An online garden and pool brand needs a solar floating pool cleaner for private pools. Owners want leaves, insects and seeds taken off the surface every day without a net, hose or mains lead in the water. The cleaner should start when it is set afloat and stop when it is lifted out. It should be emptied without tools, and it should need nothing built together on arrival, because damaged parts and puzzled buyers are what the brand pays returns for.

It lives in chlorinated or salt water, in full summer sun. Children will handle it.

The maker assembles small appliances. It has its own toolroom, plastics shop and test benches, and regular suppliers of cast, turned, pressed and extruded metal, wood, glass, textiles, rubber, foam, electronics and motors.

| Subject | Target or limit |
|---|---|
| Volume | 30,000 a year |
| Size | within 340 mm across and 165 mm high |
| Mass, dry | at most 1.8 kg |
| Catch | 0.3 kg of wet leaves; holds back anything over 0.2 mm |
| Coverage | the whole surface of an 8 by 4 m pool in a day |
| Battery | the brand's spare pack: 7.2 V, 2,550 mAh, 37 by 69 by 19 mm |
| Running time | 4 h with the motor on, from a full pack |
| Sun | 5 h of full sun give at least 8 h of cleaning; pauses allowed |
| Power | at most 25 W at 7.2 V, also when jammed |
| Adapter | the brand's 9 V, 1 A unit with a 5.5 by 2.1 mm plug |
| Sealing | electrics to IPX8 |
| Safety | a 12 mm test finger reaches no driven part |
| Shipping | carton drop from 0.8 m without damage |
| Cost | works cost up to €30, for a shop price near €130 |

# The design

## What the sun and the pack allow

The pack gives 2.55 Ah. Four hours of running allow 0.64 A in all. A panel that fits a disc of about 220 mm gives 9 V and 0.44 A, so five hours of sun bring 2.2 Ah.

Running without pauses for 8 h at 0.58 A takes 4.6 Ah. That needs 0.93 A of panel, about 219 mm square and 310 mm across its corners. Such a lid would cover nearly the whole 340 mm and put more weight high up. So the motor runs 30 s and rests 60 s. The mean is 0.56 / 3 + 0.02 = 0.21 A, and a cool panel of 147 by 155 mm is enough.

## One motor to skim and to travel

| Choice | Taken | Rejected, and why |
|---|---|---|
| Skimming and travel | one pump draws the surface through a basket; its jets push the hull | twin hull with two paddle drives and a net: two motors and two sets of seals, against the €30 |
| Inlet | mouth with a floating flap | a rim sunk all round: it removes the foam at the waterline that holds a top-heavy body upright |
| Drive | slow-wound motor, 1:1 | fast motor with a reducer: more pieces and noise for 3.3 W |
| Shaft seal | two lip seals | magnetic coupling: no wear, but magnets and a second rotor cost more |
| Lid seal | O-ring squeezed sideways | flat face seal: the lid bends between screws 80 mm apart and could open it |

The body is round, 300 mm across, so it slides off walls and ladders. All electrics sit in one sealed head, which lifts out of a wet hull. No wire or contact crosses that joint.

## Staying upright with the weight on top

Panel and battery sit above the water, so buoyancy must sit far out and at the surface. A foam ring fills the hull under its shoulder. The rest of the hull floods. The water should stand at z 84 above the base, 16 mm under the crest, with about 300 g in reserve. The foam reaches deeper at the bow to make up for the mouth. These are estimates for the tank.

The mouth is 127 mm wide and starts at z 55.5. Its flap is 35 mm long and stands at 77° at rest. Its edge is then at 54 + 35 sin 77° = 88, 4 mm above the water, which keeps the catch in. Inflow lays it back, so the top layer enters first.

## Basket and mesh

The polypropylene basket shuts on a seat in the middle shell, so skimmed water passes its 180 micron mesh, but for leaks at narrow joints. Below its throat it holds about π(87² − 38²) × 35 = 0.67 litre. Two unevenly spaced keys turn its window to the mouth. If they miss their notches, the basket stands too high for the head to lock. A loose vane wheel stands over the catch and gives way to what floats in high.

## Pump: torque, flow and push

The motor gives 35 mN m an amp and has 2.1 ohm. At 0.56 A it delivers 19 mN m at 1,650 rpm, which is 3.3 W. Jammed at 7.2 V it takes 7.2² / 2.1 = 24.7 W and gives 0.12 N m.

The impeller has a 24 mm radius, a 7.5 mm hub radius and a pitch of 20 mm. Without slip it would move 27.5 × 20 × π(24² − 7.5²) = 0.9 litre a second, or 54 litres a minute. I count on 30. The axial load is at most 2π × 0.019 / 0.02 = 6 N, which the motor's ball bearings take. A sintered bush steadies the shaft beside the seals.

The guard keeps fingers off the impeller. Openings of 9.8 by 10.2 mm in its side and 8.9 by 11.8 mm in its grille would stop a 12 mm finger, but its tapered tip would reach the blades about 4 mm above the grille, and a child's thinner finger would pass the side too. So the grille has four hoops, a disc closes its middle under the shaft's end, and a pin halves each side window. The widest gap left is 4.4 mm in the grille and about 5.0 mm in the side, where the carrier's flange is notched for the electrodes' heads. The test finger ends in a 2 mm radius and widens at 37°, so it enters the grille by 2 (1 − sin 18.5°) + (2.2 − 2 cos 18.5°) / tan 18.5° = 2.3 mm. In the side it enters by 3.2 mm, more than 10 mm above the blades. A small child's finger, taken as 5.6 mm, stays out as long as the pins hold. They stand free at their top, 7.3 mm high on a root of 1.75 by 1.9 mm. At 45 MPa for ASA, 45 × 1.75 × 1.9² / (6 × 7.3) = 6.5 N on the tip bends one for good. A child pushes harder, so they must be thicker or be held at their tops by the carrier. This costs some flow: the grille has about 1,280 mm² open where two hoops would leave 1,520, but the ports have only 675.

Five ports of 18 by 7.5 mm lie 60° apart, with none at the bow. Four of the jets cancel in opposite pairs, and the sum is the push of one: 0.1 kg/s × 0.74 m/s = 0.07 N, a little more between the fins. That should give some 0.09 m/s. The outlet ring's fins slant alternately by 6°. Turning it one step changes which window is blanked, and so the side to which the hull veers.

## A head that twists out

Three lugs turn 30° under a ledge in the hull. A detent of about 0.6 N m holds them, well above the stall torque, yet it needs only 0.6 / 0.113 = 5 N at the disc's rim. While the hull hangs on the head, the lugs sit in pockets 1 mm deep and cannot turn.

The lid's 180 by 3 mm O-ring is squeezed to 2.34 mm, or 22%. The panel lies on 1 mm of foam tape, because the lid grows more in the sun than the laminate. Its face is 0.4 mm below the rim, which takes the knocks.

## Materials and processes

At 30,000 a year, moulds pay for themselves and screws cost labour. Shells therefore clip or carry their own bosses.

| Pieces | Material | Process and what it asks |
|---|---|---|
| Bowl, ring and middle shell, chute, flap, lock socket, outlet cover and ring, vane wheel, head base and top, wire plate, guard | ASA, for sun | injection moulded; draft, even walls, 3° where steel shuts on steel; one slide, in the head base |
| Basket | PP | moulded over its meshes |
| Meshes | polyester fabric | die cut |
| Seal carrier, impeller | PP-GF30 | moulded; the carrier's seal bore is then machined |
| Light pipe | PC | moulded |
| Float | expanded bead foam | steam moulded |
| Pads, panel tape | foam | die cut |
| Wire plug, socket cap | EPDM, silicone | pressed |
| Electrodes | stainless steel 316 | cold headed |
| Control board | FR4 | machine placed, coated |

Bought: panel, pack, motor, seals, bush, switch, charging socket, O-rings, vent membrane, connectors and stainless screws.

## Wires and control

Motor and electrode leads run up the neck. Panel leads pass a rubber plug under a screwed plate. Switch, electrodes, motor and battery have plugs that differ in series or pin count. Panel and adapter share one type, and both bring 9 V on the same pins. Two electrodes at the neck's foot tell the controller that the cleaner is afloat. It is to run the pump only then; the reading that tells water from a wet film must be worked out.

## Assembly and service

1. Socket into the bowl, outlet from below, four screws.
2. Float, chute and flap; then the clipped pair of ring and middle shell, four screws.
3. Electrodes, switch and charging socket into the head base; seals, bush and motor into the carrier; carrier into the neck; impeller, nut and guard.
4. Board, battery and plugs; lid with eight screws; leak test through the breather, then the membrane.
5. Basket, vane wheel, head. It ships whole, so the owner builds nothing.

The owner twists off the head and lifts out the wheel and basket. For a new pack, eight screws open the lid. For new seals, the lid is opened to unplug the motor; then guard, impeller and carrier come off from below.

## Verdict on the brief

| Target | Verdict |
|---|---|
| 30,000 a year | the processes suit it; press and line hours are still to be worked out |
| Size | met: 300 by 145 mm, within 340 by 165 |
| Mass | met: 1.5 kg, under 1.8 |
| Catch | not met for fine bits: the mesh has 0.18 mm openings, but bits over 0.2 mm may escape at the chute's joints and the notches for the basket's keys; 0.3 kg of leaves is to be tried. The notches leave 0.4 mm beside each key at their foot and some 20 mm at their top, so soft seals must close the chute's joints and the gap round the basket's window, and the basket must still drop onto its seat; the section and squeeze of these seals are to be worked out. The shut flap also leaves some 0.4 mm at each side near the waterline; whether fine bits drift out there during the rests is to be tried too |
| Coverage | to be tested; the hull is unsteered and relies on its veer |
| Battery | met: the cradle leaves 37.8 by 69.6 mm, 20.8 mm high, for 37 by 69 by 19 |
| 4 h running | 2.55 / 0.58 = 4.4 h; to be tested |
| Sun | 2.2 / 0.21 = 10.5 h with panel and pack cool; the charge that heat leaves must be worked out, then tested: 8 h need 1.7 Ah |
| 25 W | not shown: 24.7 W at 7.2 V, but a winding 2% under 2.1 ohm passes 25 W, so the controller must limit the current. A full pack at 8.4 V gives 34 W until the stall cut-out acts |
| Adapter | met: the socket takes its plug, and the charger draws 0.9 A of its 1 A |
| IPX8 | to be tested |
| Pool water | not shown: 316 steel can pit at the seals and under screw heads; a soak in salted, chlorinated water must settle the grade |
| Finger | met: the guard's gaps are at most 4.4 mm wide in the grille and 5.0 mm in the side, so the test finger's tip enters by 2.3 and 3.2 mm, and the blades lie about 4 mm above the grille; a child's thinner finger stays out only while the side's pins stand, so they must be made stronger, then tested with a child's push |
| Drop | to be tested |
| Cost | not costed yet, and must be before release; one motor, no gearbox, lip seals and clipped shells serve it |

Still open: the righting arm is small, about 5 mm at 5° of heel, and some 45 g more shifts the waterline by 2 mm, so the tank must settle the float's size. The linear charger does not fill the pack to the top when the panel is hot, which counts against the 8 h. The lip seals will wear; a long run in pool water must show how soon they need changing.

I have yet to put the soft seals and the stronger pins into the model that follows. They hold up its release, for the sake of the 0.2 mm in the brief and of children's fingers.

design.py (build123d, millimetres) builds the pieces and their assembly, and ends with product, the parts list, where each made piece names the folder of its shop programs. Its other words: bodies: what moves as one, the first standing still; joins: how the copies of a body hold; joints: a tree, each at 0 in the pose drawn; after: joints that move first; holds_by: the pair that keeps a setting, or hand, or load; lifts_off: kept on by its weight, or free to be pulled out; stops: copies that meet at the end of a range; followers: pushed along until they touch; cables: drawn only; order: each copy with the way it comes from, and how far; show: about six seconds of the product at work; comes_out: pulls right out; limbs: a latch, tab or flap that bends as part of its piece; yearly: how many are made in a year; spec: the ratings, loads, sizes and flows of such a product; turn: leaves its place by turning; drives: what moves each axis; tools: tool points with their payload. Part 1 of 2:

FILE: design.py
"""Round solar pool surface skimmer: a float ring with a weir flap and a basket, and a sealed head that carries the panel and the pump."""

import math
from collections import namedtuple

from build123d import *


# Heights are above the base, radii from the pump's axis. A skin is a run of (radius, height, corner radius).
HULL_R, HEIGHT = 150, 145
DRAFT, RIB_DRAFT, SHUT_DRAFT = 1, 0.6, 3  # the last at windows and notches, where steel shuts on steel
ROOT, RIB_ROOT = 1, 0.5  # inside corners between walls, and at the roots of ribs
PILOT_D, CLEAR_D, WELL_D, BOSS_D, NEST = 2.3, 3.3, 6.4, 6.2, 1  # for 2.9 thread-forming screws
SMALL_PILOT, SMALL_CLEAR, SMALL_BOSS = 1.75, 2.5, 4.8  # for 2.2 thread-forming screws
RIB = 1.2

# Hull; its pieces and the basket's are drawn with the bow on +x
BOW = 60
HULL_WALL = 2.5
BOWL_Z, SEAM_Z, CREST_Z = 12, 62, 100
DUCT_R, DUCT_TOP, DUCT_FLARE = 27.7, 19, 2  # seat of the impeller's guard
BOWL_SKIN = [(DUCT_R, BOWL_Z), (52, BOWL_Z, 10), (108, 24.5, 60), (HULL_R - 0.1, 55.5, 4), (HULL_R, SEAM_Z)]  # the dish under the belt
RING_SKIN = [(HULL_R, SEAM_Z), (HULL_R - 0.15, 73, 12), (135, 89, 70), (121, CREST_Z)]
LAP_R, LAP_H, LAP_PLAY, LAP_TAPER = 148.8, 2.5, 0.15, 0.7  # the taper draws two large mouldings into line
TOWER_R, TOWER_TOP, TOWER_D, TOWER_WEB = 131, 76, 10.4, 2.2
QUARTERS = (45, 135, 225, 315)
FLOOD_R, FLOOD_D, DRAIN_R, DRAIN_D = 88.5, 4, 35, 3
FLOAT_Z, FLOAT_TOP, FLOAT_PLAY, FLOAT_NOSE, NOSE_Z = 60, 93.5, 0.3, 130, 43
FLOAT_STEP, FLOAT_SKEW = 45, 6  # ahead of this line the float reaches down to the dish, which trims the hull level
FLOAT_RIBS, FLOAT_RIB_L = (90, 160, 200, 270), 26

# Middle shell: the ledge inside the crest, and the cup in which the basket sits
LEDGE_IN, LEDGE_OUT, LEDGE_Z, MIDDLE_WALL = 113.2, 119, 99.3, 2
SEAT_R, SEAT_Z, MIDDLE_FOOT = 81, 45.2, 25
CUP_SKIN = [(LEDGE_IN, LEDGE_Z), (LEDGE_IN - 0.1, 93.2, 1), (90.6, 79.7, 2.5), (90, SEAT_Z, 1), (SEAT_R, SEAT_Z, 2.5), (SEAT_R - 0.3, MIDDLE_FOOT)]
SLOT_R, SLOT_W, SLOT_L, VENT_L = 116.2, 2, 5.5, 16
SLOT_ANGLES = [30 + 60 * k + side for k in range(6) for side in (-5, 5)]
BARB_ANGLES = SLOT_ANGLES[2:-2]  # none over the mouth
VENT_ANGLES = (0, 120, 240)
LIP_R, LIP_T, BARB = 115.5, 2.2, 0.5
LIP_Z = LEDGE_Z - MIDDLE_WALL - LIP_T
CLOCK_Z, CLOCK_T, CLOCK_OUT, CLOCK_VEE, CLOCK_PLAY = 55, 1.6, 92.2, 40, 0.4  # the basket's keys, and the half angle of their notches
CLOCK_ANGLES = (100, 260)  # uneven, so that the basket seats one way only

# Mouth under the crest, with its chute and weir flap
MOUTH_HALF, JAMB_T, BROW_R = 63.5, 2, 125.5
CHUTE_HALF, CHEEK_T, CHUTE_T, CHUTE_FLOOR, SILL_Z, APRON_R = 66, 2.4, 2, 51, 55.5, 149
CHUTE_POST_R, CHUTE_POSTS, CHUTE_SEAT = 110, (-20, 20), 39
CUP_WINDOW = (65, 67.1)  # half its width at the sill and under the ledge
PIVOT_X, PIVOT_Z, PIVOT_D, PIVOT_PLAY = 127.5, 54, 3, 0.25
FLAP_L, FLAP_T, FLAP_PLAY, FLAP_CORNER, FLAP_SHUT = 35, 1.6, 0.6, (8, 2.5), 77
FLAP_PAD, FLAP_PAD_AT = (22, 120, 2), 16

# Socket of the head lock
POST_R, POST_D, SPIGOT_D = 37, 8.6, 6
LOCK_Z, LOCK_T, LOCK_BORE, SOCKET_R, SOCKET_RIM, COLLAR_R = 40, 3, 27.8, 45, 6, 31.75
COLLAR_TOP, COLLAR_FLARE, POCKET = 51, 1.6, 1
LUG_R, LUG_HALF, LUGS, TWIST, STOP_ARC = 31, 12, 3, 30, 7
TONGUE_X, TONGUE_T, TONGUE_H, TONGUE_L, CLICK = 31.4, 2.6, 12, 20, 0.9  # the detent holds 0.6 N m

# Outlet
COVER_R, COVER_WALL, COVER_POST_D, COVER_SEAT = 48, 2, 9.6, 8
PORT_W, PORT_Z, PORT_ANGLES, WINDOW_W = 18, 4.5, (60, 120, 180, 240, 300), 20  # none at the bow
FIN_SLANTS, FIN_PITCH, FIN_L = (6, -6, 6, -6, 6, -6), 6, 7  # the window that is blanked sets the turn, left or right
OUTLET_STEP = 360 / len(FIN_SLANTS)
OUTLET_PLAY, OUTLET_LIP, OUTLET_CLICK = 0.3, (60, 7), 0.8
OUTLET_ROOT, OUTLET_NUB, OUTLET_WINDOW = -13, 9, 26  # angles of the detent tongue's root and nub, and of the first window
OUTLET_TURN, OUTLET_TONGUES = PORT_ANGLES[0] - OUTLET_WINDOW, (0, 180)

# Basket
BASKET_WALL, BASKET_TRAVEL = 1.8, 60
BASKET_FLOOR, BASKET_BOSS, THROAT = SEAT_Z + BASKET_WALL, 50, (88, 81.5)
BAND_R, BAND_FOOT, BAND_TOP, MESH_T = 37, BASKET_BOSS - 0.8, 70, 0.3
BASKET_SKIN = [(112.2, 96), (*THROAT, 3), (87.4, BASKET_FLOOR, 3), (53, BASKET_FLOOR, 3), (42.5, BASKET_BOSS, 3), (BAND_R + MESH_T, BASKET_BOSS)]
MESH_IN, MESH_OUT, MESH_LAP, SPOKES, SPOKE_W = 57, 78, 2.5, 12, 3
FUNNEL_SLOT_R, FUNNEL_SLOTS, FUNNEL_SLOT = 107, range(66, 340, 40), (4, 2)
SLEEVE_BORE, JOURNAL_R, JOURNAL_Z, SLEEVE_TOP = 33, 35.2, 87, 103

# Vane wheel
VANES, VANE_Z, VANE_LEAN, VANE_T = 15, 95, 38, 1.6
VANE_ROWS = [(36.2, 16), (68, 18), (102, 6)]  # radius, width
HUB_BORE, HUB_R, HUB_TOP = 35.5, 37.8, 102.5

# Head
HEAD_WALL, DISC_R, FLAT_R, SPLIT_Z, BAND_Z = 2, 113, 108.5, 140, 133
NECK_R, SHOULDER_Z = 31.5, LOCK_Z + LOCK_T
WELL_Z, UNDER_Z = 117, 122
BASE_SKIN = [(NECK_R, SHOULDER_Z), (32.3, WELL_Z, 0.5), (42, WELL_Z, 3), (46, UNDER_Z, 3), (96, UNDER_Z, 8), (DISC_R - 0.1, BAND_Z, 2.5), (DISC_R, SPLIT_Z - 0.1)]
TOP_SKIN = [(DISC_R, SPLIT_Z), (DISC_R, SPLIT_Z + 1.2), (FLAT_R, HEIGHT, 1), (0, HEIGHT)]
FLOOR_Z = UNDER_Z + HEAD_WALL
FIELD_X, FIELD_Y, FIELD_CORNER, FIELD_DEPTH, LAMINATE_T, CELLS = 148, 156, 3, 3.2, 1.8, 34
TAPE, TAPE_CORNER, TAPE_HOLE, WEEP_D = (FIELD_X - 4, FIELD_Y - 4, 1), 12, 10, 2
CEILING_Z = HEIGHT - FIELD_DEPTH - HEAD_WALL
LAMP, LAMP_D, LAMP_FOOT = (-84, 0), 3, 133
GASKET_BORE, GASKET_CORD, SQUEEZE = 180, 3, 0.22
GASKET_IN, GASKET_STEP, GROOVE_WALL, GROOVE_TOP, SKIRT_T, SKIRT_Z = 91, FLOOR_Z + 1.2, 1.5, 130.5, 1.5, FLOOR_Z + 0.6
GASKET_OUT, GASKET_Z = GASKET_IN + GASKET_CORD * (1 - SQUEEZE), GASKET_STEP + GASKET_CORD / 2
SCUPPER_R, SCUPPER, BREATHER, BREATHER_D, MEMBRANE = 98.5, (3, 8), (58, -24), 2.5, (10, 0.3)
HEAD_SCREW_R, HEAD_SCREWS, HEAD_SEAT, HEAD_BOSS, KEY_W = 104.5, 8, 132.5, 134.5, 1.5
POD_FACE, POD_BACK, POD_HALF, POD_Z, POD_FOOT = 86, 58, 29, 113.5, 103  # the pod of switch and socket, under the disc's far side
SWITCH_X, SWITCH_D, JACK_X, JACK_D, PEG_D, STRAP_L, TAB = -14, 12, 8, 8, 3.2, 17, (8, 2, 9)
SEAT_T, PANEL_RING, BEZEL = 1.15, 1.5, 2.2  # seats and cord of the small O-rings, and the flanges over them
PANEL, PANEL_T = Plane((0, POD_FACE, POD_Z), x_dir=(1, 0, 0), z_dir=(0, -1, 0)), HEAD_WALL + SEAT_T
GLAND, GLAND_D, GLAND_T, GLAND_FREE, BEAD_R, BEAD = (56, 0), 10, 3, 3.5, 3.5, 0.5  # wire seal
GLAND_SCREW_R, GLAND_SCREWS, GLAND_BOSS, PLATE_T, LEAD_PITCH = 11, 5, CEILING_Z - 5, 2, 4
CELL_D, PACK_L, PACK_PAD, PAD_CORNER = 18.6, 69, (30, 50, 3), 3  # two sleeved 18650 cells
PACK_Z = WELL_Z + HEAD_WALL + CELL_D / 2

# Pump
FOOT_R, FOOT_Z, FLANGE_T = 27.5, LOCK_Z - 0.3, 3
FLANGE_Z = FOOT_Z - FLANGE_T
SPIGOT_R, SPIGOT_TOP, NECK_CORD, NECK_GROOVE = 19, 44, 2, 2.7
FOOT_SCREW_R, FOOT_SCREWS, FOOT_BOSS = 24.1, 4, 52.8
SPRUE_ANGLE, SPRUE_D, SPRUE_RELIEF = 112, 5.5, 0.7  # the head base's gate on the neck's foot, and its room in the carrier
PROBE_ANGLES, PROBE_D, PROBE_L, PROBE_HEAD, PROBE_BOSS = (153, 207), 2, 14, (5.8, 1.2), 48.5
LAND_D, LAND_L, LAND_CONE = 2.5, 2.1, 0.5
MOTOR_D, MOTOR_L, MOTOR_Z, MOTOR_PILOT, MOTOR_HOLES, MOTOR_TABS = 35.8, 50, 48.5, (13, 4.3), 25, 26  # 540 can
SHAFT_D, SHAFT_SEAT, SHAFT_FLAT, SHAFT_END, ARMATURE_D = 3.175, 2.5, 0.9, 13, 23
SHAFT_STEP, WASHER = 27, (2.7, 6, 0.5)  # ISO 7089 M2.5
SEAL_D, SEAL_T, SEAL_Z, SEAL_BORE, BUSH_L = 9.525, 3.175, 31, 9.45, 6.35  # 1/8 x 3/8 inch
IMPELLER_R, IMPELLER_HUB, IMPELLER_TOP, NUT_SEAT = 24, 7.5, SHAFT_STEP - WASHER[2], 17
BLADES, BLADE_PITCH, BLADE_ARC, BLADE_Z, BLADE_T = 4, 20, 72, 17, (2.8, 1.6)  # thicker at the root
IMPELLER_FOOT, IMPELLER_RIM = 14, 24
GUARD_BORE, GUARD_R, GUARD_TOP, GUARD_FOOT, GUARD_BARS, GUARD_WINDOW = IMPELLER_R + 1, DUCT_R - 0.5, 26.5, 8, 12, 9.6
GUARD_HOOPS = ((5, 2), (10.5, RIB), (15.5, RIB), (20.5, RIB))  # radius and width
GUARD_PIN, GUARD_PIN_TOP = 1.6, FLANGE_Z - 2.9  # the pins end under the heads of the carrier's screws
HOOK_ANGLES, HOOK_R, HOOK_W, HOOK_Z, HOOK_BARB = (15, 135, 255), 25.3, 3, FLANGE_Z + 1.3, 0.6

# Control board
BOARD_Z, BOARD_T, BOARD_EDGE, BOARD_R, BOARD_HALF = 129.5, 1.6, -46, 88.5, 44
BOARD_HOLES = [(-51, 0), (-72, 36), (-72, -36)]
# Side-entry headers. reach, back: from the pins to the mouth and to the back; peg: its hole; the plug's width, and its length in and out
Header = namedtuple("Header", "ways pitch drill reach back width height peg plug plug_in plug_out")
PH_2 = Header(2, 2, 0.75, 6.25, 1.35, 5.9, 4.8, 0, 4.7, 4.85, 2)  # JST PH
PH_3 = PH_2._replace(ways=3, width=7.9, plug=6.7)
EH_2 = Header(2, 2.5, 1, 6.7, 1.5, 7.5, 4.2, 0, 6.3, 5, 1.5)  # JST EH
FIT_2 = Header(2, 3, 1.02, 8.92, 0.98, 9.65, 4.4, 3, 6.85, 6.5, 7.5)  # Molex Micro-Fit 3.0
FIT_3 = FIT_2._replace(ways=3, width=12.65, plug=9.85)
PEG_AHEAD, PLUG_GRIP = 4.32, 0.04
# Only panel and adapter share a plug, and both bring 9 V on the same pins
HEADERS = {"switch": (EH_2, 33), "probes": (PH_3, 22), "motor": (FIT_2, 10.5), "battery": (FIT_3, -12), "panel": (PH_2, -26), "adapter": (PH_2, -35)}


def polar(r, angle, z=0):
    return (r * math.cos(math.radians(angle)), r * math.sin(math.radians(angle)), z)


def around(r, angles, z=0):
    """Places on a circle, each with its x pointing outward."""
    return [Location(polar(r, angle, z), (0, 0, angle)) for angle in angles]


def spaced(count, start=0):
    return [start + 360 / count * k for k in range(count)]


def lean(height, angle=DRAFT):
    return abs(height) * math.tan(math.radians(angle))


def profile(*points):
    """A half section through (radius, height) points; a third number rounds that corner."""
    with BuildSketch(Plane.XZ) as sketch:
        Polygon(*[point[:2] for point in points], align=None)
        for r, z, *corner in points:
            if corner:
                fillet(sketch.vertices().sort_by_distance((r, z, 0))[0], corner[0])
    return sketch.sketch if sketch.sketch.faces()[0].normal_at().Y < 0 else Sketch([-sketch.sketch.faces()[0]])


def turned(*points):
    with BuildPart() as part:
        revolve(profile(*points), Axis.Z)
    return part.part


def inset(skin, wall):
    """The line that runs one wall to the left of a skin."""
    points = [Vector(p[0], p[1]) for p in skin]
    normals = [Vector(a.Y - b.Y, b.X - a.X).normalized() for a, b in zip(points, points[1:])]
    square = lambda p, n: (p.X + wall / n.X, p.Y) if abs(n.X) > abs(n.Y) else (p.X, p.Y + wall / n.Y)
    line = [square(points[0], normals[0])]
    for point, given, a, b in zip(points[1:], skin[1:], normals, normals[1:]):
        moved = point + (a + b) * (wall / (1 + a.dot(b)))
        line.append((moved.X, moved.Y, *[max(corner - math.copysign(wall, a.cross(b).Z), 0.5) for corner in given[2:]]))
    return [*line, square(points[-1], normals[-1])]


def crossing(a, b, z):
    """Where the line through a and b reaches the height z."""
    return (a[0] + (b[0] - a[0]) * (z - a[1]) / (b[1] - a[1]), z)


def post(d, foot, tip, draft=DRAFT):
    """A round boss or core pin between two heights: d across at its tip, wider at its foot."""
    plane = Plane((0, 0, foot), z_dir=(0, 0, tip - foot))
    if not draft:
        return Solid.make_cylinder(d / 2, abs(tip - foot), plane)
    return Solid.make_cone(d / 2 + lean(tip - foot, draft), d / 2, abs(tip - foot), plane)


def pilot(mouth, end, d=PILOT_D):
    """The core pin of a thread-forming screw's hole, with a lead-in at its mouth."""
    way, taper = math.copysign(1, end - mouth), lean(end - mouth, RIB_DRAFT) / 2
    return turned((0, mouth), (d / 2 + 0.4, mouth), (d / 2 + taper, mouth + 0.5 * way), (d / 2 - taper, end), (0, end))


def rib(length, width, foot, tip, draft=RIB_DRAFT):
    """A rib along x between two heights, with these sizes at its tip."""
    grow = 2 * lean(tip - foot, draft)
    with BuildPart() as part:
        with BuildSketch(Plane.XY.offset(foot)):
            Rectangle(length + grow, width + grow)
        extrude(amount=tip - foot, taper=draft)
    return part.part


def hoop(r, width, foot, tip, draft=DRAFT):
    """The section of a ring rib on the radius r, that wide at its tip."""
    root = width / 2 + lean(tip - foot, draft)
    return profile((r - root, foot), (r + root, foot), (r + width / 2, tip), (r - width / 2, tip))


def circles(part, *places):
    """A part's edges round the axis that lie at these (radius, height) places."""
    rounds = part.edges().filter_by(GeomType.CIRCLE)
    return [min(rounds, key=lambda edge: math.hypot(edge.radius - r, (edge.arc_center - Vector(0, 0, z)).length)) for r, z in places]


def sector(inner, outer, start, end, z):
    """A piece of a ring between two angles, at the height z."""
    with BuildSketch(Plane.XY.offset(z)) as sketch:
        with BuildLine():
            for r in (inner, outer):
                CenterArc((0, 0), r, start, end - start)
            for angle in (start, end):
                Line(polar(inner, angle), polar(outer, angle))
        make_face()
    return sketch.sketch


def vee(tip, depth, foot, top):
    """A detent's right-angled wedge that points at the axis from the radius tip."""
    with BuildPart() as part:
        with BuildSketch(Plane.XY.offset(foot)):
            Polygon((tip, 0), (tip + depth, -depth), (tip + depth, depth), align=None)
        extrude(amount=top - foot)
    return part.part


def gap(half, floor, top=CREST_Z + 1, draft=RIB_DRAFT):
    """A channel from the axis out through the bow, that wide to each side at its floor."""
    return Pos(HULL_R / 2 + 5) * rib(HULL_R, 2 * half, top, floor, draft)


def make_pad(width, length, thickness, corner=PAD_CORNER, holes=()):
    """Self-adhesive closed-cell foam"""
    with BuildPart() as part:
        with BuildSketch():
            RectangleRounded(width, length, corner)
            for place, d in holes:
                with Locations(place):
                    Circle(d / 2, mode=Mode.SUBTRACT)
        extrude(amount=thickness)
    return part.part


# ---------------------------------------------------------------- hull

# Where screws come up through the bowl, and the height of the boss that each enters
TOWERS = [(around(TOWER_R, QUARTERS), TOWER_TOP), (around(CHUTE_POST_R, CHUTE_POSTS), CHUTE_SEAT)]


def chute_notch():
    """The chute's room in the rim of the bowl"""
    return gap(CHUTE_HALF + CHEEK_T + 0.3, CHUTE_FLOOR - CHUTE_T - 0.3, draft=SHUT_DRAFT)


def make_bowl():
    inside = inset(BOWL_SKIN, HULL_WALL)
    floor, duct_out, ring_r = BOWL_Z + HULL_WALL, DUCT_R + HULL_WALL, SEAT_R + MIDDLE_WALL + 0.8
    with BuildPart() as part:
        # Screw towers, ribs under the float and the ring round the middle shell's foot
        for places, top in TOWERS:
            with Locations(places):
                add(post(TOWER_D, BOWL_Z, top + NEST))
        with Locations(around(TOWER_R, FLOAT_RIBS)):
            add(rib(FLOAT_RIB_L, RIB, BOWL_Z, FLOAT_Z))
        revolve(hoop(ring_r, 1.4, BOWL_Z, MIDDLE_FOOT + 3), Axis.Z)
        revolve(profile(*inset(BOWL_SKIN, HULL_WALL / 2), (HULL_R, HEIGHT), (DUCT_R, HEIGHT)), Axis.Z, mode=Mode.INTERSECT)
        # Dish with its lap joint, and the flared seat of the impeller's guard
        lap = [(LAP_R, SEAM_Z), (LAP_R - LAP_TAPER, SEAM_Z + LAP_H), (inside[-1][0] + 0.05, SEAM_Z + LAP_H)]
        duct = [(duct_out + 0.5, floor, 1), (duct_out + 0.4, DUCT_TOP), (DUCT_R + DUCT_FLARE, DUCT_TOP), (DUCT_R, floor)]
        revolve(profile(*BOWL_SKIN, *lap, *inside[-2:0:-1], *duct), Axis.Z)
        fillet(circles(part, *[(ring_r + side, MIDDLE_FOOT - 3) for side in (-1, 1)]), ROOT)
        fillet(part.edges().filter_by(GeomType.BSPLINE), ROOT)  # the roots of the towers
        add(chute_notch(), mode=Mode.SUBTRACT)
        for places, top in TOWERS:
            with Locations(places):
                add(post(WELL_D, BOWL_Z, top - TOWER_WEB), mode=Mode.SUBTRACT)
                add(post(CLEAR_D, top - TOWER_WEB, top, 0), mode=Mode.SUBTRACT)
                add(post(BOSS_D + 0.2, top + NEST, top, 25), mode=Mode.SUBTRACT)
        with Locations(around(POST_R, QUARTERS)):
            add(post(SPIGOT_D + 0.2, BOWL_Z, floor, 0), mode=Mode.SUBTRACT)
        # The float chamber and the sump drain through these
        with Locations(around(FLOOD_R, spaced(8, 22.5))):
            add(post(FLOOD_D, BOWL_Z, MIDDLE_FOOT, 0), mode=Mode.SUBTRACT)
        with Locations((DRAIN_R, 0)):
            add(post(DRAIN_D, BOWL_Z, floor, 0), mode=Mode.SUBTRACT)
    return part.part


def on_flap(length):
    """(x, z) on the face of the shut flap, that far from its pivot."""
    sine, cosine = math.sin(math.radians(FLAP_SHUT)), math.cos(math.radians(FLAP_SHUT))
    return (PIVOT_X - length * cosine + FLAP_T / 2 * sine, PIVOT_Z + length * sine + FLAP_T / 2 * cosine)


def make_ring_shell():
    inside = inset(RING_SKIN, HULL_WALL)
    lip_top, jamb_foot = LIP_Z + LIP_T, on_flap(PIVOT_D / 2 + PIVOT_PLAY)
    jamb = profile(jamb_foot, (HULL_R, jamb_foot[1]), (HULL_R, CREST_Z), on_flap(FLAP_L + 10))
    with BuildPart() as part:
        # Jambs of the mouth, which stop the flap and keep it in its bearings, and screw pillars
        add(Solid.extrude(jamb.face().moved(Pos(0, -CHUTE_HALF - 1)), (0, 2 * CHUTE_HALF + 2, 0)))
        add(gap(MOUTH_HALF + JAMB_T - 0.2, jamb_foot[1] - 1), mode=Mode.INTERSECT)
        with Locations(around(TOWER_R, QUARTERS)):
            add(post(BOSS_D, CREST_Z, TOWER_TOP))
        revolve(profile((APRON_R - 0.5, SILL_Z), *inset(RING_SKIN, HULL_WALL / 2), (LIP_R, SILL_Z)), Axis.Z, mode=Mode.INTERSECT)
        # Belt, shoulder and crest, with the lip that the middle shell clips onto
        crest = [(*RING_SKIN[-1], 1.5), (LEDGE_OUT + 0.8, CREST_Z), (LEDGE_OUT + 0.35, CREST_Z - 0.5), (LEDGE_OUT + 0.3, lip_top)]
        lip = [(LIP_R + 0.6, lip_top), (LIP_R, lip_top - 0.8), (LIP_R, LIP_Z), (*crossing(inside[-2], inside[-1], LIP_Z), 1)]
        rebate = [crossing(inside[0], inside[1], SEAM_Z + LAP_H + 0.2), (LAP_R + LAP_PLAY - LAP_TAPER, SEAM_Z + LAP_H + 0.2), (LAP_R + LAP_PLAY, SEAM_Z)]
        revolve(profile(*RING_SKIN[:-1], *crest, *lip, *inside[-2:0:-1], *rebate), Axis.Z)
        # Mouth; the crest runs on over it
        with BuildPart(mode=Mode.SUBTRACT):
            revolve(profile((0, SILL_Z), (HULL_R + 2, SILL_Z), (HULL_R + 2, CREST_Z), (BROW_R, CREST_Z), (BROW_R, LIP_Z), (0, LIP_Z)), Axis.Z)
            add(gap(MOUTH_HALF - 0.4, CREST_Z, SILL_Z), mode=Mode.INTERSECT)
        with Locations(around(TOWER_R, QUARTERS)):
            add(pilot(TOWER_TOP, TOWER_TOP + 12.5), mode=Mode.SUBTRACT)
        # Notches that let the air out of the float chamber and take the keys of the middle shell
        with Locations(around(SLOT_R - 1, VENT_ANGLES, lip_top - LIP_T / 2)):
            Box(SLOT_W + 2, VENT_L + 6, LIP_T, mode=Mode.SUBTRACT)
    return part.part


def clock_notch():
    """A vee in the cup, which finds one of the basket's keys from 12 degrees off"""
    half, rise = CLOCK_T / 2 + CLOCK_PLAY, CUP_SKIN[2][1] + 3 - CLOCK_Z
    side = [(half, CLOCK_Z - 1), (half, CLOCK_Z + 2), (half + lean(rise - 2, CLOCK_VEE), CLOCK_Z + rise)]
    with BuildPart() as part:
        with BuildSketch(Plane.YZ):
            Polygon(*side, *[(-y, z) for y, z in side[::-1]], align=None)
        extrude(amount=LEDGE_IN)
        add(post(2 * CLOCK_OUT + 0.6, CREST_Z, SEAT_Z, SHUT_DRAFT), mode=Mode.INTERSECT)
    return part.part


def cup_window():
    """Where the chute meets the cup"""
    sill, top = CUP_WINDOW
    with BuildPart() as part:
        add(gap(sill, CHUTE_FLOOR, LIP_Z, SHUT_DRAFT))
        Box(4 * HULL_R, 2 * top, 2 * HEIGHT, mode=Mode.INTERSECT)
    return part.part


def make_middle_shell():
    outside, under = inset(CUP_SKIN, MIDDLE_WALL), LEDGE_Z - MIDDLE_WALL
    wall_r, catch_z = LEDGE_IN + MIDDLE_WALL, LIP_Z - 0.1
    with BuildPart() as part:
        # The basket's floor shuts on the cup's seat, so that no skimmed water passes round the mesh
        revolve(profile((*CUP_SKIN[0], 0.8), *CUP_SKIN[1:], *outside[:0:-1], (wall_r, under), (LEDGE_OUT, under), (LEDGE_OUT, LEDGE_Z, 0.4)), Axis.Z)
        add(cup_window(), mode=Mode.SUBTRACT)
        with Locations(around(0, CLOCK_ANGLES)):
            add(clock_notch(), mode=Mode.SUBTRACT)
        # Keys beside each long slot
        with Locations(around(wall_r, VENT_ANGLES)):
            with GridLocations(0, VENT_L + 4, 1, 2):
                add(rib(2.2, 1.4, under, LIP_Z, 3))
        # Barbs under the short slots
        barb = profile((wall_r - 1, catch_z - 2.6), (wall_r - 0.2, catch_z - 2.6), (LIP_R + BARB, catch_z - 0.6), (LIP_R + BARB, catch_z), (wall_r - 1, catch_z))
        with Locations(around(0, BARB_ANGLES)):
            add(Solid.extrude(barb.face().moved(Pos(0, 1 - SLOT_L / 2)), (0, SLOT_L - 2, 0)))
        for angles, length in ((SLOT_ANGLES, SLOT_L), (VENT_ANGLES, VENT_L)):
            half = math.degrees(length / 2 / SLOT_R)
            for angle in angles:
                extrude(sector(wall_r, wall_r + SLOT_W, angle - half, angle + half, under), MIDDLE_WALL, dir=(0, 0, 1), mode=Mode.SUBTRACT)
    return part.part


def chamber_roof():
    """The line just under the shoulder and the cup, from the belt inward."""
    ring, cup = inset(RING_SKIN, HULL_WALL + FLOAT_PLAY), inset(CUP_SKIN, MIDDLE_WALL + FLOAT_PLAY)
    return [(ring[1][0] - 0.2, *ring[1][1:]), ring[2], (*crossing(ring[2], ring[3], FLOAT_TOP), 3), (*crossing(cup[2], cup[1], FLOAT_TOP), 3), (cup[2][0] + 0.3, cup[2][1] - 0.1, 3)]


def float_channel():
    """The chute's room in the float."""
    floor = CHUTE_FLOOR - CHUTE_T - FLOAT_PLAY
    with BuildPart() as part:
        add(gap(CHUTE_HALF + CHEEK_T + FLOAT_PLAY, NOSE_Z, draft=SHUT_DRAFT))
        add(post(2 * FLOAT_NOSE, BOWL_Z, floor, SHUT_DRAFT), mode=Mode.SUBTRACT)
    return part.part


def make_float():
    """A ring of closed-cell foam that stands through the water's surface under the shoulder"""
    dish, roof = inset(BOWL_SKIN, HULL_WALL + FLOAT_PLAY), chamber_roof()
    bore = roof[-1][0] - lean(roof[-1][1] - FLOAT_Z)
    with BuildPart() as part:
        foot_r = bore + lean(FLOAT_Z - MIDDLE_FOOT)
        foot_z = crossing(dish[1][1::-1], dish[2][1::-1], foot_r)[0]
        revolve(profile((bore, FLOAT_Z), (foot_r, foot_z), dish[2], (dish[3][0] - 0.2, dish[3][1], 3), (dish[4][0] - 0.1, FLOAT_Z), *roof), Axis.Z)
        with Locations(around(FLOAT_STEP - HULL_R, [FLOAT_SKEW])):
            add(rib(2 * HULL_R, 2 * HULL_R, BOWL_Z, FLOAT_Z, 2), mode=Mode.SUBTRACT)
        add(float_channel(), mode=Mode.SUBTRACT)
        for places, top in TOWERS:
            with Locations(places):
                add(post(TOWER_D + 1, BOWL_Z, CREST_Z), mode=Mode.SUBTRACT)
    return part.part


def chute_floor():
    """(x, z) along the chute's floor, and up the step before the flap onto the sill."""
    step = PIVOT_X + PIVOT_D / 2 + 0.5
    return [(0, CHUTE_FLOOR), (step, CHUTE_FLOOR), (step + 0.2, SILL_Z), (HULL_R, SILL_Z)]


def make_chute():
    """Leads the water from the mouth into the basket, and carries the flap's bearings"""
    floor, roof = chute_floor(), chamber_roof()
    under, wide, bearing = inset(floor, -CHUTE_T), CHUTE_HALF + CHEEK_T, PIVOT_D / 2 + PIVOT_PLAY
    foot, nose = under[0][1], under[2]
    with BuildPart() as part:
        # Cheeks, with a notch for each end of the flap's spine
        with BuildSketch(Plane.XZ):
            Polygon(under[0], under[1], nose, (nose[0] - 0.1, PIVOT_Z + 3), (PIVOT_X + bearing + 0.5, PIVOT_Z + 3), (PIVOT_X + bearing, PIVOT_Z), (PIVOT_X - bearing, PIVOT_Z),
                    (PIVOT_X - bearing - lean(CREST_Z - PIVOT_Z), CREST_Z), (0, CREST_Z), align=None)
            with Locations((PIVOT_X, PIVOT_Z + PIVOT_PLAY)):
                Circle(bearing + 0.05, mode=Mode.SUBTRACT)
        extrude(amount=wide + 1, both=True)
        add(gap(CHUTE_HALF, CHUTE_FLOOR), mode=Mode.SUBTRACT)
        # Floor and sill
        with BuildSketch(Plane.XZ):
            Polygon(*under, *floor[::-1], align=None)
        extrude(amount=wide + 1, both=True)
        # Inside corners: along the cheeks, at the foot of the step, and under the sill
        corners = [(PIVOT_X / 2, side * CHUTE_HALF, CHUTE_FLOOR) for side in (-1, 1)] + [(x, 0, z) for x, z in (floor[1], nose)]
        fillet([part.edges().sort_by_distance(corner)[0] for corner in corners], ROOT)
        add(gap(wide - lean(CREST_Z - foot, RIB_DRAFT), CREST_Z, foot), mode=Mode.INTERSECT)
        revolve(profile((roof[-1][0] - lean(roof[-1][1] - foot), foot), (APRON_R, foot), (APRON_R, SEAM_Z), *roof), Axis.Z, mode=Mode.INTERSECT)
        # Rests of the open flap, and screw bosses
        with Locations((PIVOT_X - FLAP_L + 4, 0)):
            with GridLocations(0, CHUTE_HALF + 30, 1, 2):
                add(post(2.4, CHUTE_FLOOR, PIVOT_Z - FLAP_T / 2))
        with Locations(around(CHUTE_POST_R, CHUTE_POSTS)):
            add(post(BOSS_D, foot, CHUTE_SEAT))
            add(pilot(CHUTE_SEAT, foot + 0.4), mode=Mode.SUBTRACT)
    return part.part


def make_flap():
    """Self-levelling weir: its pad stands it up against the jambs, and the inflow lays it back"""
    half, (corner_l, corner_w) = CHUTE_HALF - FLAP_PLAY, FLAP_CORNER
    side = [(0, half), (corner_l + corner_w - FLAP_L, half), (corner_l - FLAP_L, half - corner_w), (-FLAP_L, half - corner_w)]
    with BuildPart() as part:
        Cylinder(PIVOT_D / 2, 2 * (CHUTE_HALF + CHEEK_T - 0.4), rotation=(90, 0, 0))
        chamfer(part.edges().filter_by(GeomType.CIRCLE), 0.4)
        with BuildSketch() as blade:
            Polygon(*side, *[(x, -y) for x, y in side[::-1]], align=None)
            fillet(blade.vertices().group_by(Axis.X)[0], 1.5)
        extrude(amount=FLAP_T / 2, both=True)
    return part.part


def lug_pocket(lug):
    """The square pocket that a locked lug rises into while the hull hangs on the head."""
    return Solid.extrude(sector(LOCK_BORE - 1, LUG_R + 0.5, lug - LUG_HALF, lug + LUG_HALF + 0.8, LOCK_Z).face(), (0, 0, POCKET))


def make_socket():
    """Bayonet socket on four posts over the duct"""
    floor, top, tongue_z = BOWL_Z + HULL_WALL, LOCK_Z + LOCK_T, LOCK_Z - TONGUE_H
    with BuildPart() as part:
        rim = [(SOCKET_R - 2.1, LOCK_Z, 0.8), (SOCKET_R - 2, LOCK_Z - SOCKET_RIM), (SOCKET_R - 0.1, LOCK_Z - SOCKET_RIM), (SOCKET_R, LOCK_Z)]
        revolve(profile((LOCK_BORE, LOCK_Z), *rim, (SOCKET_R, top, 0.5), (COLLAR_R + 2.5, top, ROOT), (COLLAR_R + 2.35, COLLAR_TOP),
                        (COLLAR_R + COLLAR_FLARE, COLLAR_TOP), (COLLAR_R + 0.05, COLLAR_TOP - 4), (COLLAR_R, top, RIB_ROOT), (LOCK_BORE + 0.8, top), (LOCK_BORE, top - 0.8)), Axis.Z)
        with Locations(around(POST_R, QUARTERS)):
            add(post(POST_D - 2 * lean(LOCK_Z - floor, RIB_DRAFT), LOCK_Z, floor, RIB_DRAFT))
            add(turned((0, floor), (SPIGOT_D / 2, floor), (SPIGOT_D / 2 - 0.05, BOWL_Z - 0.5), (SPIGOT_D / 2 - 0.5, BOWL_Z - NEST), (0, BOWL_Z - NEST)))
            add(post(4.6, top + ROOT, floor + 10, RIB_DRAFT), mode=Mode.SUBTRACT)
            add(pilot(BOWL_Z - NEST, floor + 8), mode=Mode.SUBTRACT)
        # A gap and a pocket for each lug, and a rib at each end of its twist
        for lug in spaced(LUGS):
            shut, free = lug - LUG_HALF, lug + TWIST + LUG_HALF
            extrude(sector(LOCK_BORE - 1, LUG_R + 0.5, free - 2 * LUG_HALF - 2.5, free + 0.3, LOCK_Z), LOCK_T, dir=(0, 0, 1), mode=Mode.SUBTRACT)
            add(lug_pocket(lug), mode=Mode.SUBTRACT)
            for start in (shut - STOP_ARC, free + 0.3):
                extrude(sector(LOCK_BORE + 0.2, LUG_R + 0.5, start, start + STOP_ARC, LOCK_Z), FLANGE_T, dir=(0, 0, -1))
        # Detent tongue under a window, with its nub; its root is a web between a post and the rim
        with Locations((TONGUE_X + 1.3, TONGUE_L / 2 - 1.5)):
            add(rib(6, TONGUE_L + 3, COLLAR_TOP, LOCK_Z, DRAFT), mode=Mode.SUBTRACT)
        with Locations((TONGUE_X - 2.5, TONGUE_L - 5.8)):
            add(rib(6, 11.6, COLLAR_TOP, LOCK_Z, DRAFT), mode=Mode.SUBTRACT)
        with Locations((TONGUE_X + TONGUE_T / 2, TONGUE_L / 2)):
            add(rib(TONGUE_T - 0.1, TONGUE_L + 4, LOCK_Z, tongue_z))
        with Locations((TONGUE_X + 1, TONGUE_L + 1.5)):
            add(rib(11.8, TONGUE_T, LOCK_Z, tongue_z))
        add(vee(LUG_R - CLICK, 1.8, FLANGE_Z + 0.2, LOCK_Z))
    return part.part


def make_outlet_cover():
    """Pressure chamber under the duct, with five ports that no finger enters"""
    inner = COVER_R - COVER_WALL
    with BuildPart() as part:
        revolve(profile((0, 0), (COVER_R + 2.5, 0, 0.8), (COVER_R + 2.5, COVER_WALL), (COVER_R, COVER_WALL), (COVER_R - 0.1, BOWL_Z, 0.5),
                        (inner + 0.1, BOWL_Z), (inner, COVER_WALL, 1), (0, COVER_WALL)), Axis.Z)
        with Locations(around(POST_R, QUARTERS)):
            add(post(COVER_POST_D, COVER_WALL, BOWL_Z))
            add(post(WELL_D, 0, COVER_SEAT), mode=Mode.SUBTRACT)
            add(post(CLEAR_D, COVER_SEAT, BOWL_Z, 0), mode=Mode.SUBTRACT)
            add(post(SPIGOT_D + 0.1, BOWL_Z, BOWL_Z - NEST - 0.3, 8), mode=Mode.SUBTRACT)
        # Ports, and the detents' notches
        with Locations(around(inner, PORT_ANGLES)):
            add(rib(8, PORT_W, BOWL_Z, PORT_Z), mode=Mode.SUBTRACT)
        with Locations(around(0, spaced(len(FIN_SLANTS), OUTLET_TURN + OUTLET_NUB))):
            add(vee(COVER_R - OUTLET_CLICK - 0.1, 1.5, COVER_WALL, BOWL_Z), mode=Mode.SUBTRACT)
    return part.part


def make_outlet_ring():
    """Its lip lays the jets along the dish, and its fins slant them a little"""
    bore, foot, top = COVER_R + OUTLET_PLAY, COVER_WALL + 0.1, BOWL_Z - 0.2
    band, (lip_r, lip_z) = bore + COVER_WALL, OUTLET_LIP
    windows = spaced(len(FIN_SLANTS), OUTLET_WINDOW)
    with BuildPart() as part:
        # Finger grips under the lip
        with Locations(around((band + lip_r) / 2, windows)):
            add(rib(6, RIB, BOWL_Z, foot))
        revolve(profile((band, foot), (lip_r, foot), (lip_r, lip_z - 1), (band, PORT_Z - 1)), Axis.Z, mode=Mode.INTERSECT)
        # Band with its windows, the lip, and three fins before each window
        revolve(profile((bore, foot), (band + 0.15, foot), (band, top), (bore + 0.15, top)), Axis.Z)
        with Locations(around(bore, windows)):
            add(rib(6, WINDOW_W, BOWL_Z, PORT_Z, DRAFT), mode=Mode.SUBTRACT)
        revolve(profile((band - 0.5, foot), (band + 1, foot), (lip_r, lip_z - 2, 0.6), (lip_r, lip_z, 0.5), (band + 0.5, PORT_Z), (band - 0.5, PORT_Z)), Axis.Z)
        for angle, slant in zip(windows, FIN_SLANTS):
            with Locations(around(band + 0.9 + FIN_L / 2, [angle])):
                with GridLocations(0, FIN_PITCH, 1, 3):
                    with Locations(Rot(0, 0, slant)):
                        add(rib(FIN_L, RIB, PORT_Z, top))
        # Two opposite detent tongues, each cut free between two windows
        slot = profile((band + 0.1, foot), (band + 2.2, foot), (band + 2.35, top), (band - 0.1, top))
        for angle in OUTLET_TONGUES:
            revolve(slot.rotate(Axis.Z, angle + OUTLET_ROOT), Axis.Z, OUTLET_NUB + 6 - OUTLET_ROOT, mode=Mode.SUBTRACT)
            with Locations(around(bore + 1, [angle + OUTLET_NUB + 4.5])):
                add(rib(3.4, 2.2, BOWL_Z, foot, DRAFT), mode=Mode.SUBTRACT)
            with Locations(Rot(0, 0, angle + OUTLET_NUB)):
                add(vee(COVER_R - OUTLET_CLICK, 1.7, foot, foot + 3))
    return part.part


# ---------------------------------------------------------------- basket


def make_floor_mesh():
    with BuildPart() as part:
        with BuildSketch(Plane.XY.offset(BASKET_FLOOR - MESH_T)):
            Circle(MESH_OUT + MESH_LAP)
            Circle(MESH_IN - MESH_LAP, mode=Mode.SUBTRACT)
        extrude(amount=MESH_T)
    return part.part


def make_sleeve_mesh():
    with BuildPart() as part:
        with BuildSketch(Plane.XY.offset(BAND_FOOT)):
            Circle(BAND_R + MESH_T)
            Circle(BAND_R, mode=Mode.SUBTRACT)
        extrude(amount=BAND_TOP - BAND_FOOT)
    return part.part


def basket_window():
    """Behind the mouth, in line with the cup's window"""
    return gap(CUP_WINDOW[0], SILL_Z, draft=SHUT_DRAFT)


def make_basket():
    under, middle = inset(BASKET_SKIN, BASKET_WALL), inset(BASKET_SKIN, BASKET_WALL / 2)
    with BuildPart() as part:
        # Keys that turn the window to the mouth; out of their notches they hold the basket too high for the head to lock
        with Locations(around(CLOCK_OUT - 3, CLOCK_ANGLES)):
            add(rib(6, CLOCK_T, CREST_Z, CLOCK_Z))
        revolve(profile(middle[0], middle[1][:2], middle[2][:2], (middle[0][0], SEAT_Z)), Axis.Z, mode=Mode.INTERSECT)
        # Funnel with its slots, wall and floor
        revolve(profile(*BASKET_SKIN, *under[::-1]), Axis.Z)
        with Locations(around(FUNNEL_SLOT_R, FUNNEL_SLOTS)):
            add(rib(*FUNNEL_SLOT, CREST_Z, JOURNAL_Z, DRAFT), mode=Mode.SUBTRACT)
        add(basket_window(), mode=Mode.SUBTRACT)
        # Cage inside the sleeve's mesh, whose bars pass under the mesh into the floor, and the sleeve with the vane wheel's journal
        with BuildPart():
            with Locations(around(BAND_R + 0.7, spaced(SPOKES))):
                add(rib(4.6, 1.6, BAND_TOP - 1, SEAT_Z))
            add(make_tube(2 * BAND_R, 2 * MESH_IN, BAND_TOP).moved(Pos(0, 0, BAND_FOOT)), mode=Mode.SUBTRACT)
        revolve(profile((BAND_R - 1.9, BAND_TOP - 2), (BAND_R, BAND_TOP - 2), (BAND_R, BAND_TOP), (BAND_R - 0.2, JOURNAL_Z), (JOURNAL_R + 0.2, JOURNAL_Z),
                        (JOURNAL_R, SLEEVE_TOP, 0.6), (SLEEVE_BORE, SLEEVE_TOP, 0.8), (SLEEVE_BORE + 0.25, JOURNAL_Z - 1, 0.5), (BAND_R - 2.1, JOURNAL_Z - 2.4, 0.5)), Axis.Z)
        with BuildSketch(Plane.XY.offset(BASKET_FLOOR)) as windows:
            Circle(MESH_OUT)
            Circle(MESH_IN, mode=Mode.SUBTRACT)
            with PolarLocations((MESH_IN + MESH_OUT) / 2, SPOKES):
                Rectangle(MESH_OUT - MESH_IN + 4, SPOKE_W, mode=Mode.SUBTRACT)
            fillet(windows.vertices(), 2)
        extrude(amount=-BASKET_WALL, mode=Mode.SUBTRACT)
        add(make_floor_mesh(), mode=Mode.SUBTRACT)
    return part.part


def make_vane_wheel():
    """The basket's crown: it stands over the catch, and gives way like a turnstile to what floats in high."""
    sine, cosine = math.sin(math.radians(VANE_LEAN)), math.cos(math.radians(VANE_LEAN))
    across, upright = VANE_T / 2 / cosine, VANE_T / 2 / sine
    with BuildPart() as vane:
        for r, width in VANE_ROWS:
            y, z = width / 2 * sine, width / 2 * cosine
            with BuildSketch(Plane((r, 0, VANE_Z), x_dir=(0, 1, 0), z_dir=(1, 0, 0))):
                Polygon((y, z), (y - across, z), (-y, upright - z), (-y, -z), (across - y, -z), (y, z - upright), align=None)
        loft(ruled=True)
    with BuildPart() as part:
        revolve(profile((HUB_BORE + 0.5, JOURNAL_Z), (HUB_R - 0.1, JOURNAL_Z), (HUB_R, VANE_Z), (HUB_R - 0.1, HUB_TOP), (HUB_BORE, HUB_TOP), (HUB_BORE + 0.25, JOURNAL_Z + 0.5)), Axis.Z)
        with PolarLocations(0, VANES):
            add(vane.part)
    return part.part


# ---------------------------------------------------------------- head


def pod(wall=0):
    """The pod under the disc; with a wall, the room in it."""
    skin = [(POD_BACK, FLOOR_Z + 5 * wall), (POD_BACK + 2, POD_FOOT + 4, 4), (POD_FACE - 10, POD_FOOT, 6), (POD_FACE, POD_FOOT)]
    skin, face = (inset(skin, wall), POD_FACE - PANEL_T) if wall else (skin, POD_FACE)
    with BuildPart() as part:
        section = profile(*skin[:-1], (face, skin[-1][1]), (face, skin[0][1])).face().rotate(Axis.Z, 90)
        add(Solid.extrude(section.moved(Pos(-POD_HALF - 1)), (2 * POD_HALF + 2, 0, 0)))
        add(rib(2 * (POD_HALF - wall), 2 * DISC_R, skin[0][1], POD_FOOT, DRAFT), mode=Mode.INTERSECT)
        if wall:
            ends = part.faces().sort_by(Axis.X)
            outline = ends[0].edges() + ends[-1].edges() + part.faces().sort_by(Axis.Y)[-1].edges()
            fillet([edge for edge in outline if edge.center().Z < skin[0][1] - 1], RIB_ROOT)
    return part.part


def panel_hole(d):
    """A hole in the pod's face, with the seat of its O-ring."""
    seat = d / 2 + 1.3 * PANEL_RING
    return turned((0, 0), (seat, 0), (seat, SEAT_T), (d / 2 + 0.1, SEAT_T), (d / 2 + 0.1, PANEL_T), (0, PANEL_T))

def make_head_base():
    inside = inset(BASE_SKIN, HEAD_WALL)
    seat_r, seat_top = SPIGOT_R + NECK_CORD * (1 - SQUEEZE), FOOT_Z + NECK_GROOVE
    with BuildPart() as part:
        # Screw bosses round the rim, and the key that clocks the top
        with Locations((DISC_R - HEAD_WALL, 0)):
            add(rib(3, KEY_W, WELL_Z, SPLIT_Z - 0.5))
        with Locations(around(HEAD_SCREW_R, spaced(HEAD_SCREWS, 22.5))):
            add(post(WELL_D + 3, WELL_Z, HEAD_BOSS + NEST))
        revolve(profile(*inset(BASE_SKIN, HEAD_WALL / 2), (0, SPLIT_Z), (0, SHOULDER_Z)), Axis.Z, mode=Mode.INTERSECT)
        # Neck and underside; the neck's foot holds the carrier's O-ring
        foot = [(SPIGOT_R + 0.2, seat_top + HEAD_WALL), (SPIGOT_R + 0.2, seat_top), (seat_r, seat_top), (seat_r, FOOT_Z + 0.6), (seat_r + 0.3, FOOT_Z), (FOOT_R, FOOT_Z, 0.3), (FOOT_R, SHOULDER_Z, RIB_ROOT)]
        trough = [(*crossing(inside[0], inside[1], SHOULDER_Z + HEAD_WALL), ROOT), (FOOT_R - HEAD_WALL, SHOULDER_Z + HEAD_WALL), (FOOT_R - HEAD_WALL, seat_top, RIB_ROOT),
                  (seat_r + HEAD_WALL, seat_top, RIB_ROOT), (seat_r + HEAD_WALL, seat_top + HEAD_WALL)]
        revolve(profile(*foot, (*BASE_SKIN[0], 0.5), *BASE_SKIN[1:], *inside[:1:-1], (*inside[1][:2], 1.5), *trough), Axis.Z)
        # Groove of the head's O-ring: the ring lies on a step round the inner wall, and the outer wall's taper draws the top's skirt onto it
        back, rise = GASKET_OUT + SKIRT_T, lean(GROOVE_TOP - GASKET_Z, RIB_DRAFT)
        revolve(profile((GASKET_IN - GROOVE_WALL - rise, FLOOR_Z - 0.5), (GASKET_OUT - 0.3, FLOOR_Z - 0.5), (GASKET_OUT - 0.4, GASKET_STEP), (GASKET_IN + rise / 2, GASKET_STEP),
                        (GASKET_IN - rise, GROOVE_TOP - 1), (GASKET_IN - 0.7, GROOVE_TOP), (GASKET_IN - GROOVE_WALL + rise, GROOVE_TOP)), Axis.Z)
        revolve(profile((back, FLOOR_Z - 0.5), (back + GROOVE_WALL + 0.4, FLOOR_Z - 0.5), (back + GROOVE_WALL + 0.25, GROOVE_TOP + 1), (back + LAP_TAPER, GROOVE_TOP + 1)), Axis.Z)
        fillet(circles(part, (GASKET_IN - GROOVE_WALL, FLOOR_Z)), ROOT)
        fillet(circles(part, (GASKET_IN, GASKET_STEP), (back, FLOOR_Z), (back + GROOVE_WALL + 0.4, FLOOR_Z + 1)), RIB_ROOT)
        # Scuppers that drain the rim outside the seal, the breather under its membrane, and ribs on the floor
        with Locations(around(SCUPPER_R, spaced(HEAD_SCREWS))):
            add(rib(*SCUPPER, BAND_Z, UNDER_Z), mode=Mode.SUBTRACT)
        with Locations(BREATHER):
            add(post(BREATHER_D, UNDER_Z, FLOOR_Z, 0), mode=Mode.SUBTRACT)
        with Locations(around(68.5, (45, 135, 180, 225, 270, 315))):
            add(rib(43, RIB, FLOOR_Z - 0.5, FLOOR_Z + 2.5))
        # Battery cradle and board bosses
        with GridLocations(0, PACK_L + 2, 1, 2):
            add(rib(1.5 * CELL_D, RIB, WELL_Z + 1, PACK_Z + 1))
        with GridLocations(2 * CELL_D + 2, PACK_L - 10, 2, 2):
            add(rib(RIB, 6, WELL_Z + 1, PACK_Z + 1))
        with Locations(BOARD_HOLES):
            add(post(SMALL_BOSS, FLOOR_Z - 0.5, BOARD_Z))
            add(pilot(BOARD_Z, FLOOR_Z - 0.4, SMALL_PILOT), mode=Mode.SUBTRACT)
        # Pod whose face holds the switch and the charging socket level over the crest, and the barbed peg of the cap
        add(pod())
        fillet(part.edges(Select.LAST).filter_by_position(Axis.Z, UNDER_Z - 0.01, UNDER_Z + 0.01), ROOT)
        add(PANEL * Pos(SWITCH_X) * post(SWITCH_D + 2 * BEZEL + 0.3, 0, -ROOT, 0), mode=Mode.SUBTRACT)  # a flat seat for the switch's flange
        add(pod(HEAD_WALL), mode=Mode.SUBTRACT)
        for x, d in ((SWITCH_X, SWITCH_D), (JACK_X, JACK_D)):
            add(PANEL * Pos(x) * panel_hole(d), mode=Mode.SUBTRACT)
        add(PANEL * Pos(JACK_X + STRAP_L) * turned((0, 0), (PEG_D / 2, 0), (PEG_D / 2, -1.4), (PEG_D / 2 + 0.2, -1.7), (PEG_D / 2 - 0.4, -3), (0, -3)))
        with Locations(around(HEAD_SCREW_R, spaced(HEAD_SCREWS, 22.5))):
            add(post(WELL_D - 0.2, WELL_Z, HEAD_SEAT), mode=Mode.SUBTRACT)
            add(post(CLEAR_D, HEAD_SEAT, HEAD_BOSS, 0), mode=Mode.SUBTRACT)
            add(post(BOSS_D + 0.2, HEAD_BOSS + NEST, HEAD_BOSS, 20), mode=Mode.SUBTRACT)
        # Blind bosses for the carrier, and sealed bosses for the electrodes
        with Locations(around(FOOT_SCREW_R, spaced(FOOT_SCREWS))):
            add(post(BOSS_D, seat_top - 0.5, FOOT_BOSS))
            add(pilot(FOOT_Z, FOOT_BOSS - HEAD_WALL), mode=Mode.SUBTRACT)
        with Locations(around(FOOT_SCREW_R, PROBE_ANGLES)):
            add(post(BOSS_D, seat_top - 0.5, PROBE_BOSS))
            add(post(PROBE_D - 0.08, FOOT_Z, PROBE_BOSS, 0), mode=Mode.SUBTRACT)
            seat, floor = LAND_D / 2 + PANEL_RING * (1 - SQUEEZE), FOOT_Z + LAND_L + LAND_CONE
            add(turned((0, FOOT_Z), (seat + 0.3, FOOT_Z), (seat, FOOT_Z + 0.5), (seat, floor), (0, floor)), mode=Mode.SUBTRACT)
    return part.part


def make_head_top():
    roof = HEIGHT - HEAD_WALL
    lip_r = DISC_R - HEAD_WALL - 0.2
    with BuildPart() as part:
        # Disc with its chamfer, and a lip that centres it in the base
        revolve(profile(*TOP_SKIN, (0, roof), (lip_r - 3, roof, 1), (lip_r - 1.4, SPLIT_Z + 1), (lip_r - 1.3, SPLIT_Z - LAP_H),
                        (lip_r - LAP_TAPER, SPLIT_Z - LAP_H), (lip_r, SPLIT_Z)), Axis.Z)
        with Locations((lip_r - 1, 0)):
            add(rib(4, KEY_W + 0.3, SPLIT_Z - LAP_H, SPLIT_Z, 10), mode=Mode.SUBTRACT)
        # Pocket of the solar laminate
        with BuildSketch(Plane.XY.offset(CEILING_Z)):
            RectangleRounded(FIELD_X + 2 * HEAD_WALL, FIELD_Y + 2 * HEAD_WALL, FIELD_CORNER + HEAD_WALL)
        extrude(amount=roof + 0.5 - CEILING_Z, taper=-DRAFT)
        # Skirt that squeezes the O-ring sideways, ribs that keep the ring down, screw bosses with gussets, and ribs
        root, outer = lean(roof - SKIRT_Z, 0.7), GASKET_OUT + SKIRT_T
        revolve(profile((GASKET_OUT - root, roof + 0.5), (GASKET_OUT, SKIRT_Z + 1.2), (GASKET_OUT + 0.7, SKIRT_Z), (outer, SKIRT_Z), (outer + root, roof + 0.5)), Axis.Z)
        fillet([edge for edge in part.edges().filter_by(GeomType.CIRCLE) if GASKET_IN < edge.radius < outer + 1 and edge.arc_center.Z > GROOVE_TOP], RIB_ROOT)
        with Locations(around(GASKET_OUT - 0.5, spaced(2 * HEAD_SCREWS))):
            add(rib(2, 1, roof + 0.5, GASKET_Z + 0.55 * GASKET_CORD))
        with Locations(around((outer + HEAD_SCREW_R) / 2, spaced(HEAD_SCREWS, 22.5))):
            add(rib(HEAD_SCREW_R - outer + 1, RIB, roof + 0.5, HEAD_BOSS + NEST + 0.5))
        with Locations(around(HEAD_SCREW_R, spaced(HEAD_SCREWS, 22.5))):
            add(post(BOSS_D, roof + 0.5, HEAD_BOSS))
            add(pilot(HEAD_BOSS, roof), mode=Mode.SUBTRACT)
        with GridLocations(50, 0, 2, 1):
            add(rib(RIB, FIELD_Y - 10, CEILING_Z, CEILING_Z - 3))
        with GridLocations(0, 100, 1, 2):
            add(rib(FIELD_X - 10, RIB, CEILING_Z, CEILING_Z - 3))
        with BuildSketch(Plane.XY.offset(HEIGHT)):
            RectangleRounded(FIELD_X, FIELD_Y, FIELD_CORNER)
        extrude(amount=-FIELD_DEPTH, taper=DRAFT, mode=Mode.SUBTRACT)
        # The pocket drains at its corners, outside the seal
        with GridLocations(FIELD_X - 2 * FIELD_CORNER, FIELD_Y - 2 * FIELD_CORNER, 2, 2):
            add(post(WEEP_D, CEILING_Z, HEIGHT, 0), mode=Mode.SUBTRACT)
        with Locations(LAMP):
            add(post(LAMP_D + 0.1, roof, HEIGHT, 0), mode=Mode.SUBTRACT)
        # Seat, sealing bead and bosses of the wire seal
        with Locations(GLAND):
            add(post(GLAND_D + 2.8, CEILING_Z, GLAND_BOSS + 0.4))
            add(post(GLAND_D, GLAND_BOSS, CEILING_Z), mode=Mode.SUBTRACT)
            with Locations((0, 0, CEILING_Z)):
                Torus(BEAD_R, BEAD)
            with PolarLocations(GLAND_SCREW_R, GLAND_SCREWS):
                add(post(SMALL_BOSS, CEILING_Z, GLAND_BOSS))
                add(pilot(GLAND_BOSS, CEILING_Z + 0.4, SMALL_PILOT), mode=Mode.SUBTRACT)
            with GridLocations(LEAD_PITCH, 0, 2, 1):
                add(post(1.8, CEILING_Z, HEIGHT, 0), mode=Mode.SUBTRACT)
    return part.part


def make_light_pipe():
    roof = HEIGHT - HEAD_WALL
    with BuildPart() as part:
        revolve(profile((0, LAMP_FOOT), (LAMP_D / 2, LAMP_FOOT), (LAMP_D / 2 + 0.15, roof - 1.2, 0.3), (LAMP_D, roof - 1.2), (LAMP_D, roof), (LAMP_D / 2, roof),
                        (LAMP_D / 2, HEIGHT, 0.3), (0, HEIGHT)), Axis.Z)  # flange and stem
    return part.part


def make_wire_plug():
    """Seals the panel's two leads; the plate squeezes it by 14% onto the bead, and out into its seat"""
    with BuildPart() as part:
        Cylinder(GLAND_D / 2 - 0.5, GLAND_FREE, align=(Align.CENTER, Align.CENTER, Align.MAX))
        chamfer(part.edges().filter_by(GeomType.CIRCLE), 0.4)
        Torus(BEAD_R, BEAD - 0.1, mode=Mode.SUBTRACT)
        with GridLocations(LEAD_PITCH, 0, 2, 1):
            Hole(0.7)
    return part.part


def make_wire_plate():
    """Five-armed pressing plate of the wire seal"""
    with BuildPart() as part:
        with BuildSketch() as star:
            Circle(GLAND_D / 2 + 1)
            with PolarLocations(GLAND_SCREW_R / 2, GLAND_SCREWS):
                Rectangle(GLAND_SCREW_R, 4)
            with PolarLocations(GLAND_SCREW_R, GLAND_SCREWS):
                Circle(3)
            fillet(star.vertices(), 0.8)
            with PolarLocations(GLAND_SCREW_R, GLAND_SCREWS):
                Circle(SMALL_CLEAR / 2, mode=Mode.SUBTRACT)
        extrude(amount=-PLATE_T)
        add(post(GLAND_D - 0.3, 0, CEILING_Z - GLAND_T - GLAND_BOSS))
        chamfer(part.edges().sort_by(Axis.Z)[-1], 0.4)
        with GridLocations(LEAD_PITCH, 0, 2, 1):
            add(post(1.8, -PLATE_T, GLAND_T, 0), mode=Mode.SUBTRACT)
    return part.part


def make_socket_cap():
    """Plugs the charging socket, has a tab to pinch, and hangs on a peg by its strap"""
    rim = JACK_D / 2 + BEZEL - 0.2  # the skirt is stretched over the socket's flange
    with BuildPart() as part:
        with BuildSketch():
            with Locations((STRAP_L / 2, 0)):
                Rectangle(STRAP_L, 5)
            with Locations((STRAP_L, 0)):
                Circle(3.5)
                Circle(PEG_D / 2 - 0.2, mode=Mode.SUBTRACT)
            Circle(rim + 1, mode=Mode.SUBTRACT)
        extrude(amount=-1.2)
        revolve(profile((0, -3.4), (rim + 1.6, -3.4, 1), (rim + 1.6, 0), (rim, 0), (rim, -2), (3.2, -2), (3.2, 2, 0.8), (0, 2)), Axis.Z)
        add(rib(TAB[1], TAB[0], -3.4, -3.4 - TAB[2], DRAFT))
    return part.part


def make_battery_pad():
    """Holds the pack down."""
    return make_pad(*PACK_PAD)


def make_flap_pad():
    """Floats the flap."""
    return make_pad(*FLAP_PAD)


def make_panel_tape():
    """Acrylic foam tape that beds the laminate, seals round its leads and shears as the top grows in the sun."""
    return make_pad(*TAPE, TAPE_CORNER, [(GLAND, TAPE_HOLE)])


def header_pins(kind):
    """Where a header's pins lie, measured from the middle of its mouth, which faces +x."""
    return [(-kind.reach, (k - (kind.ways - 1) / 2) * kind.pitch) for k in range(kind.ways)]
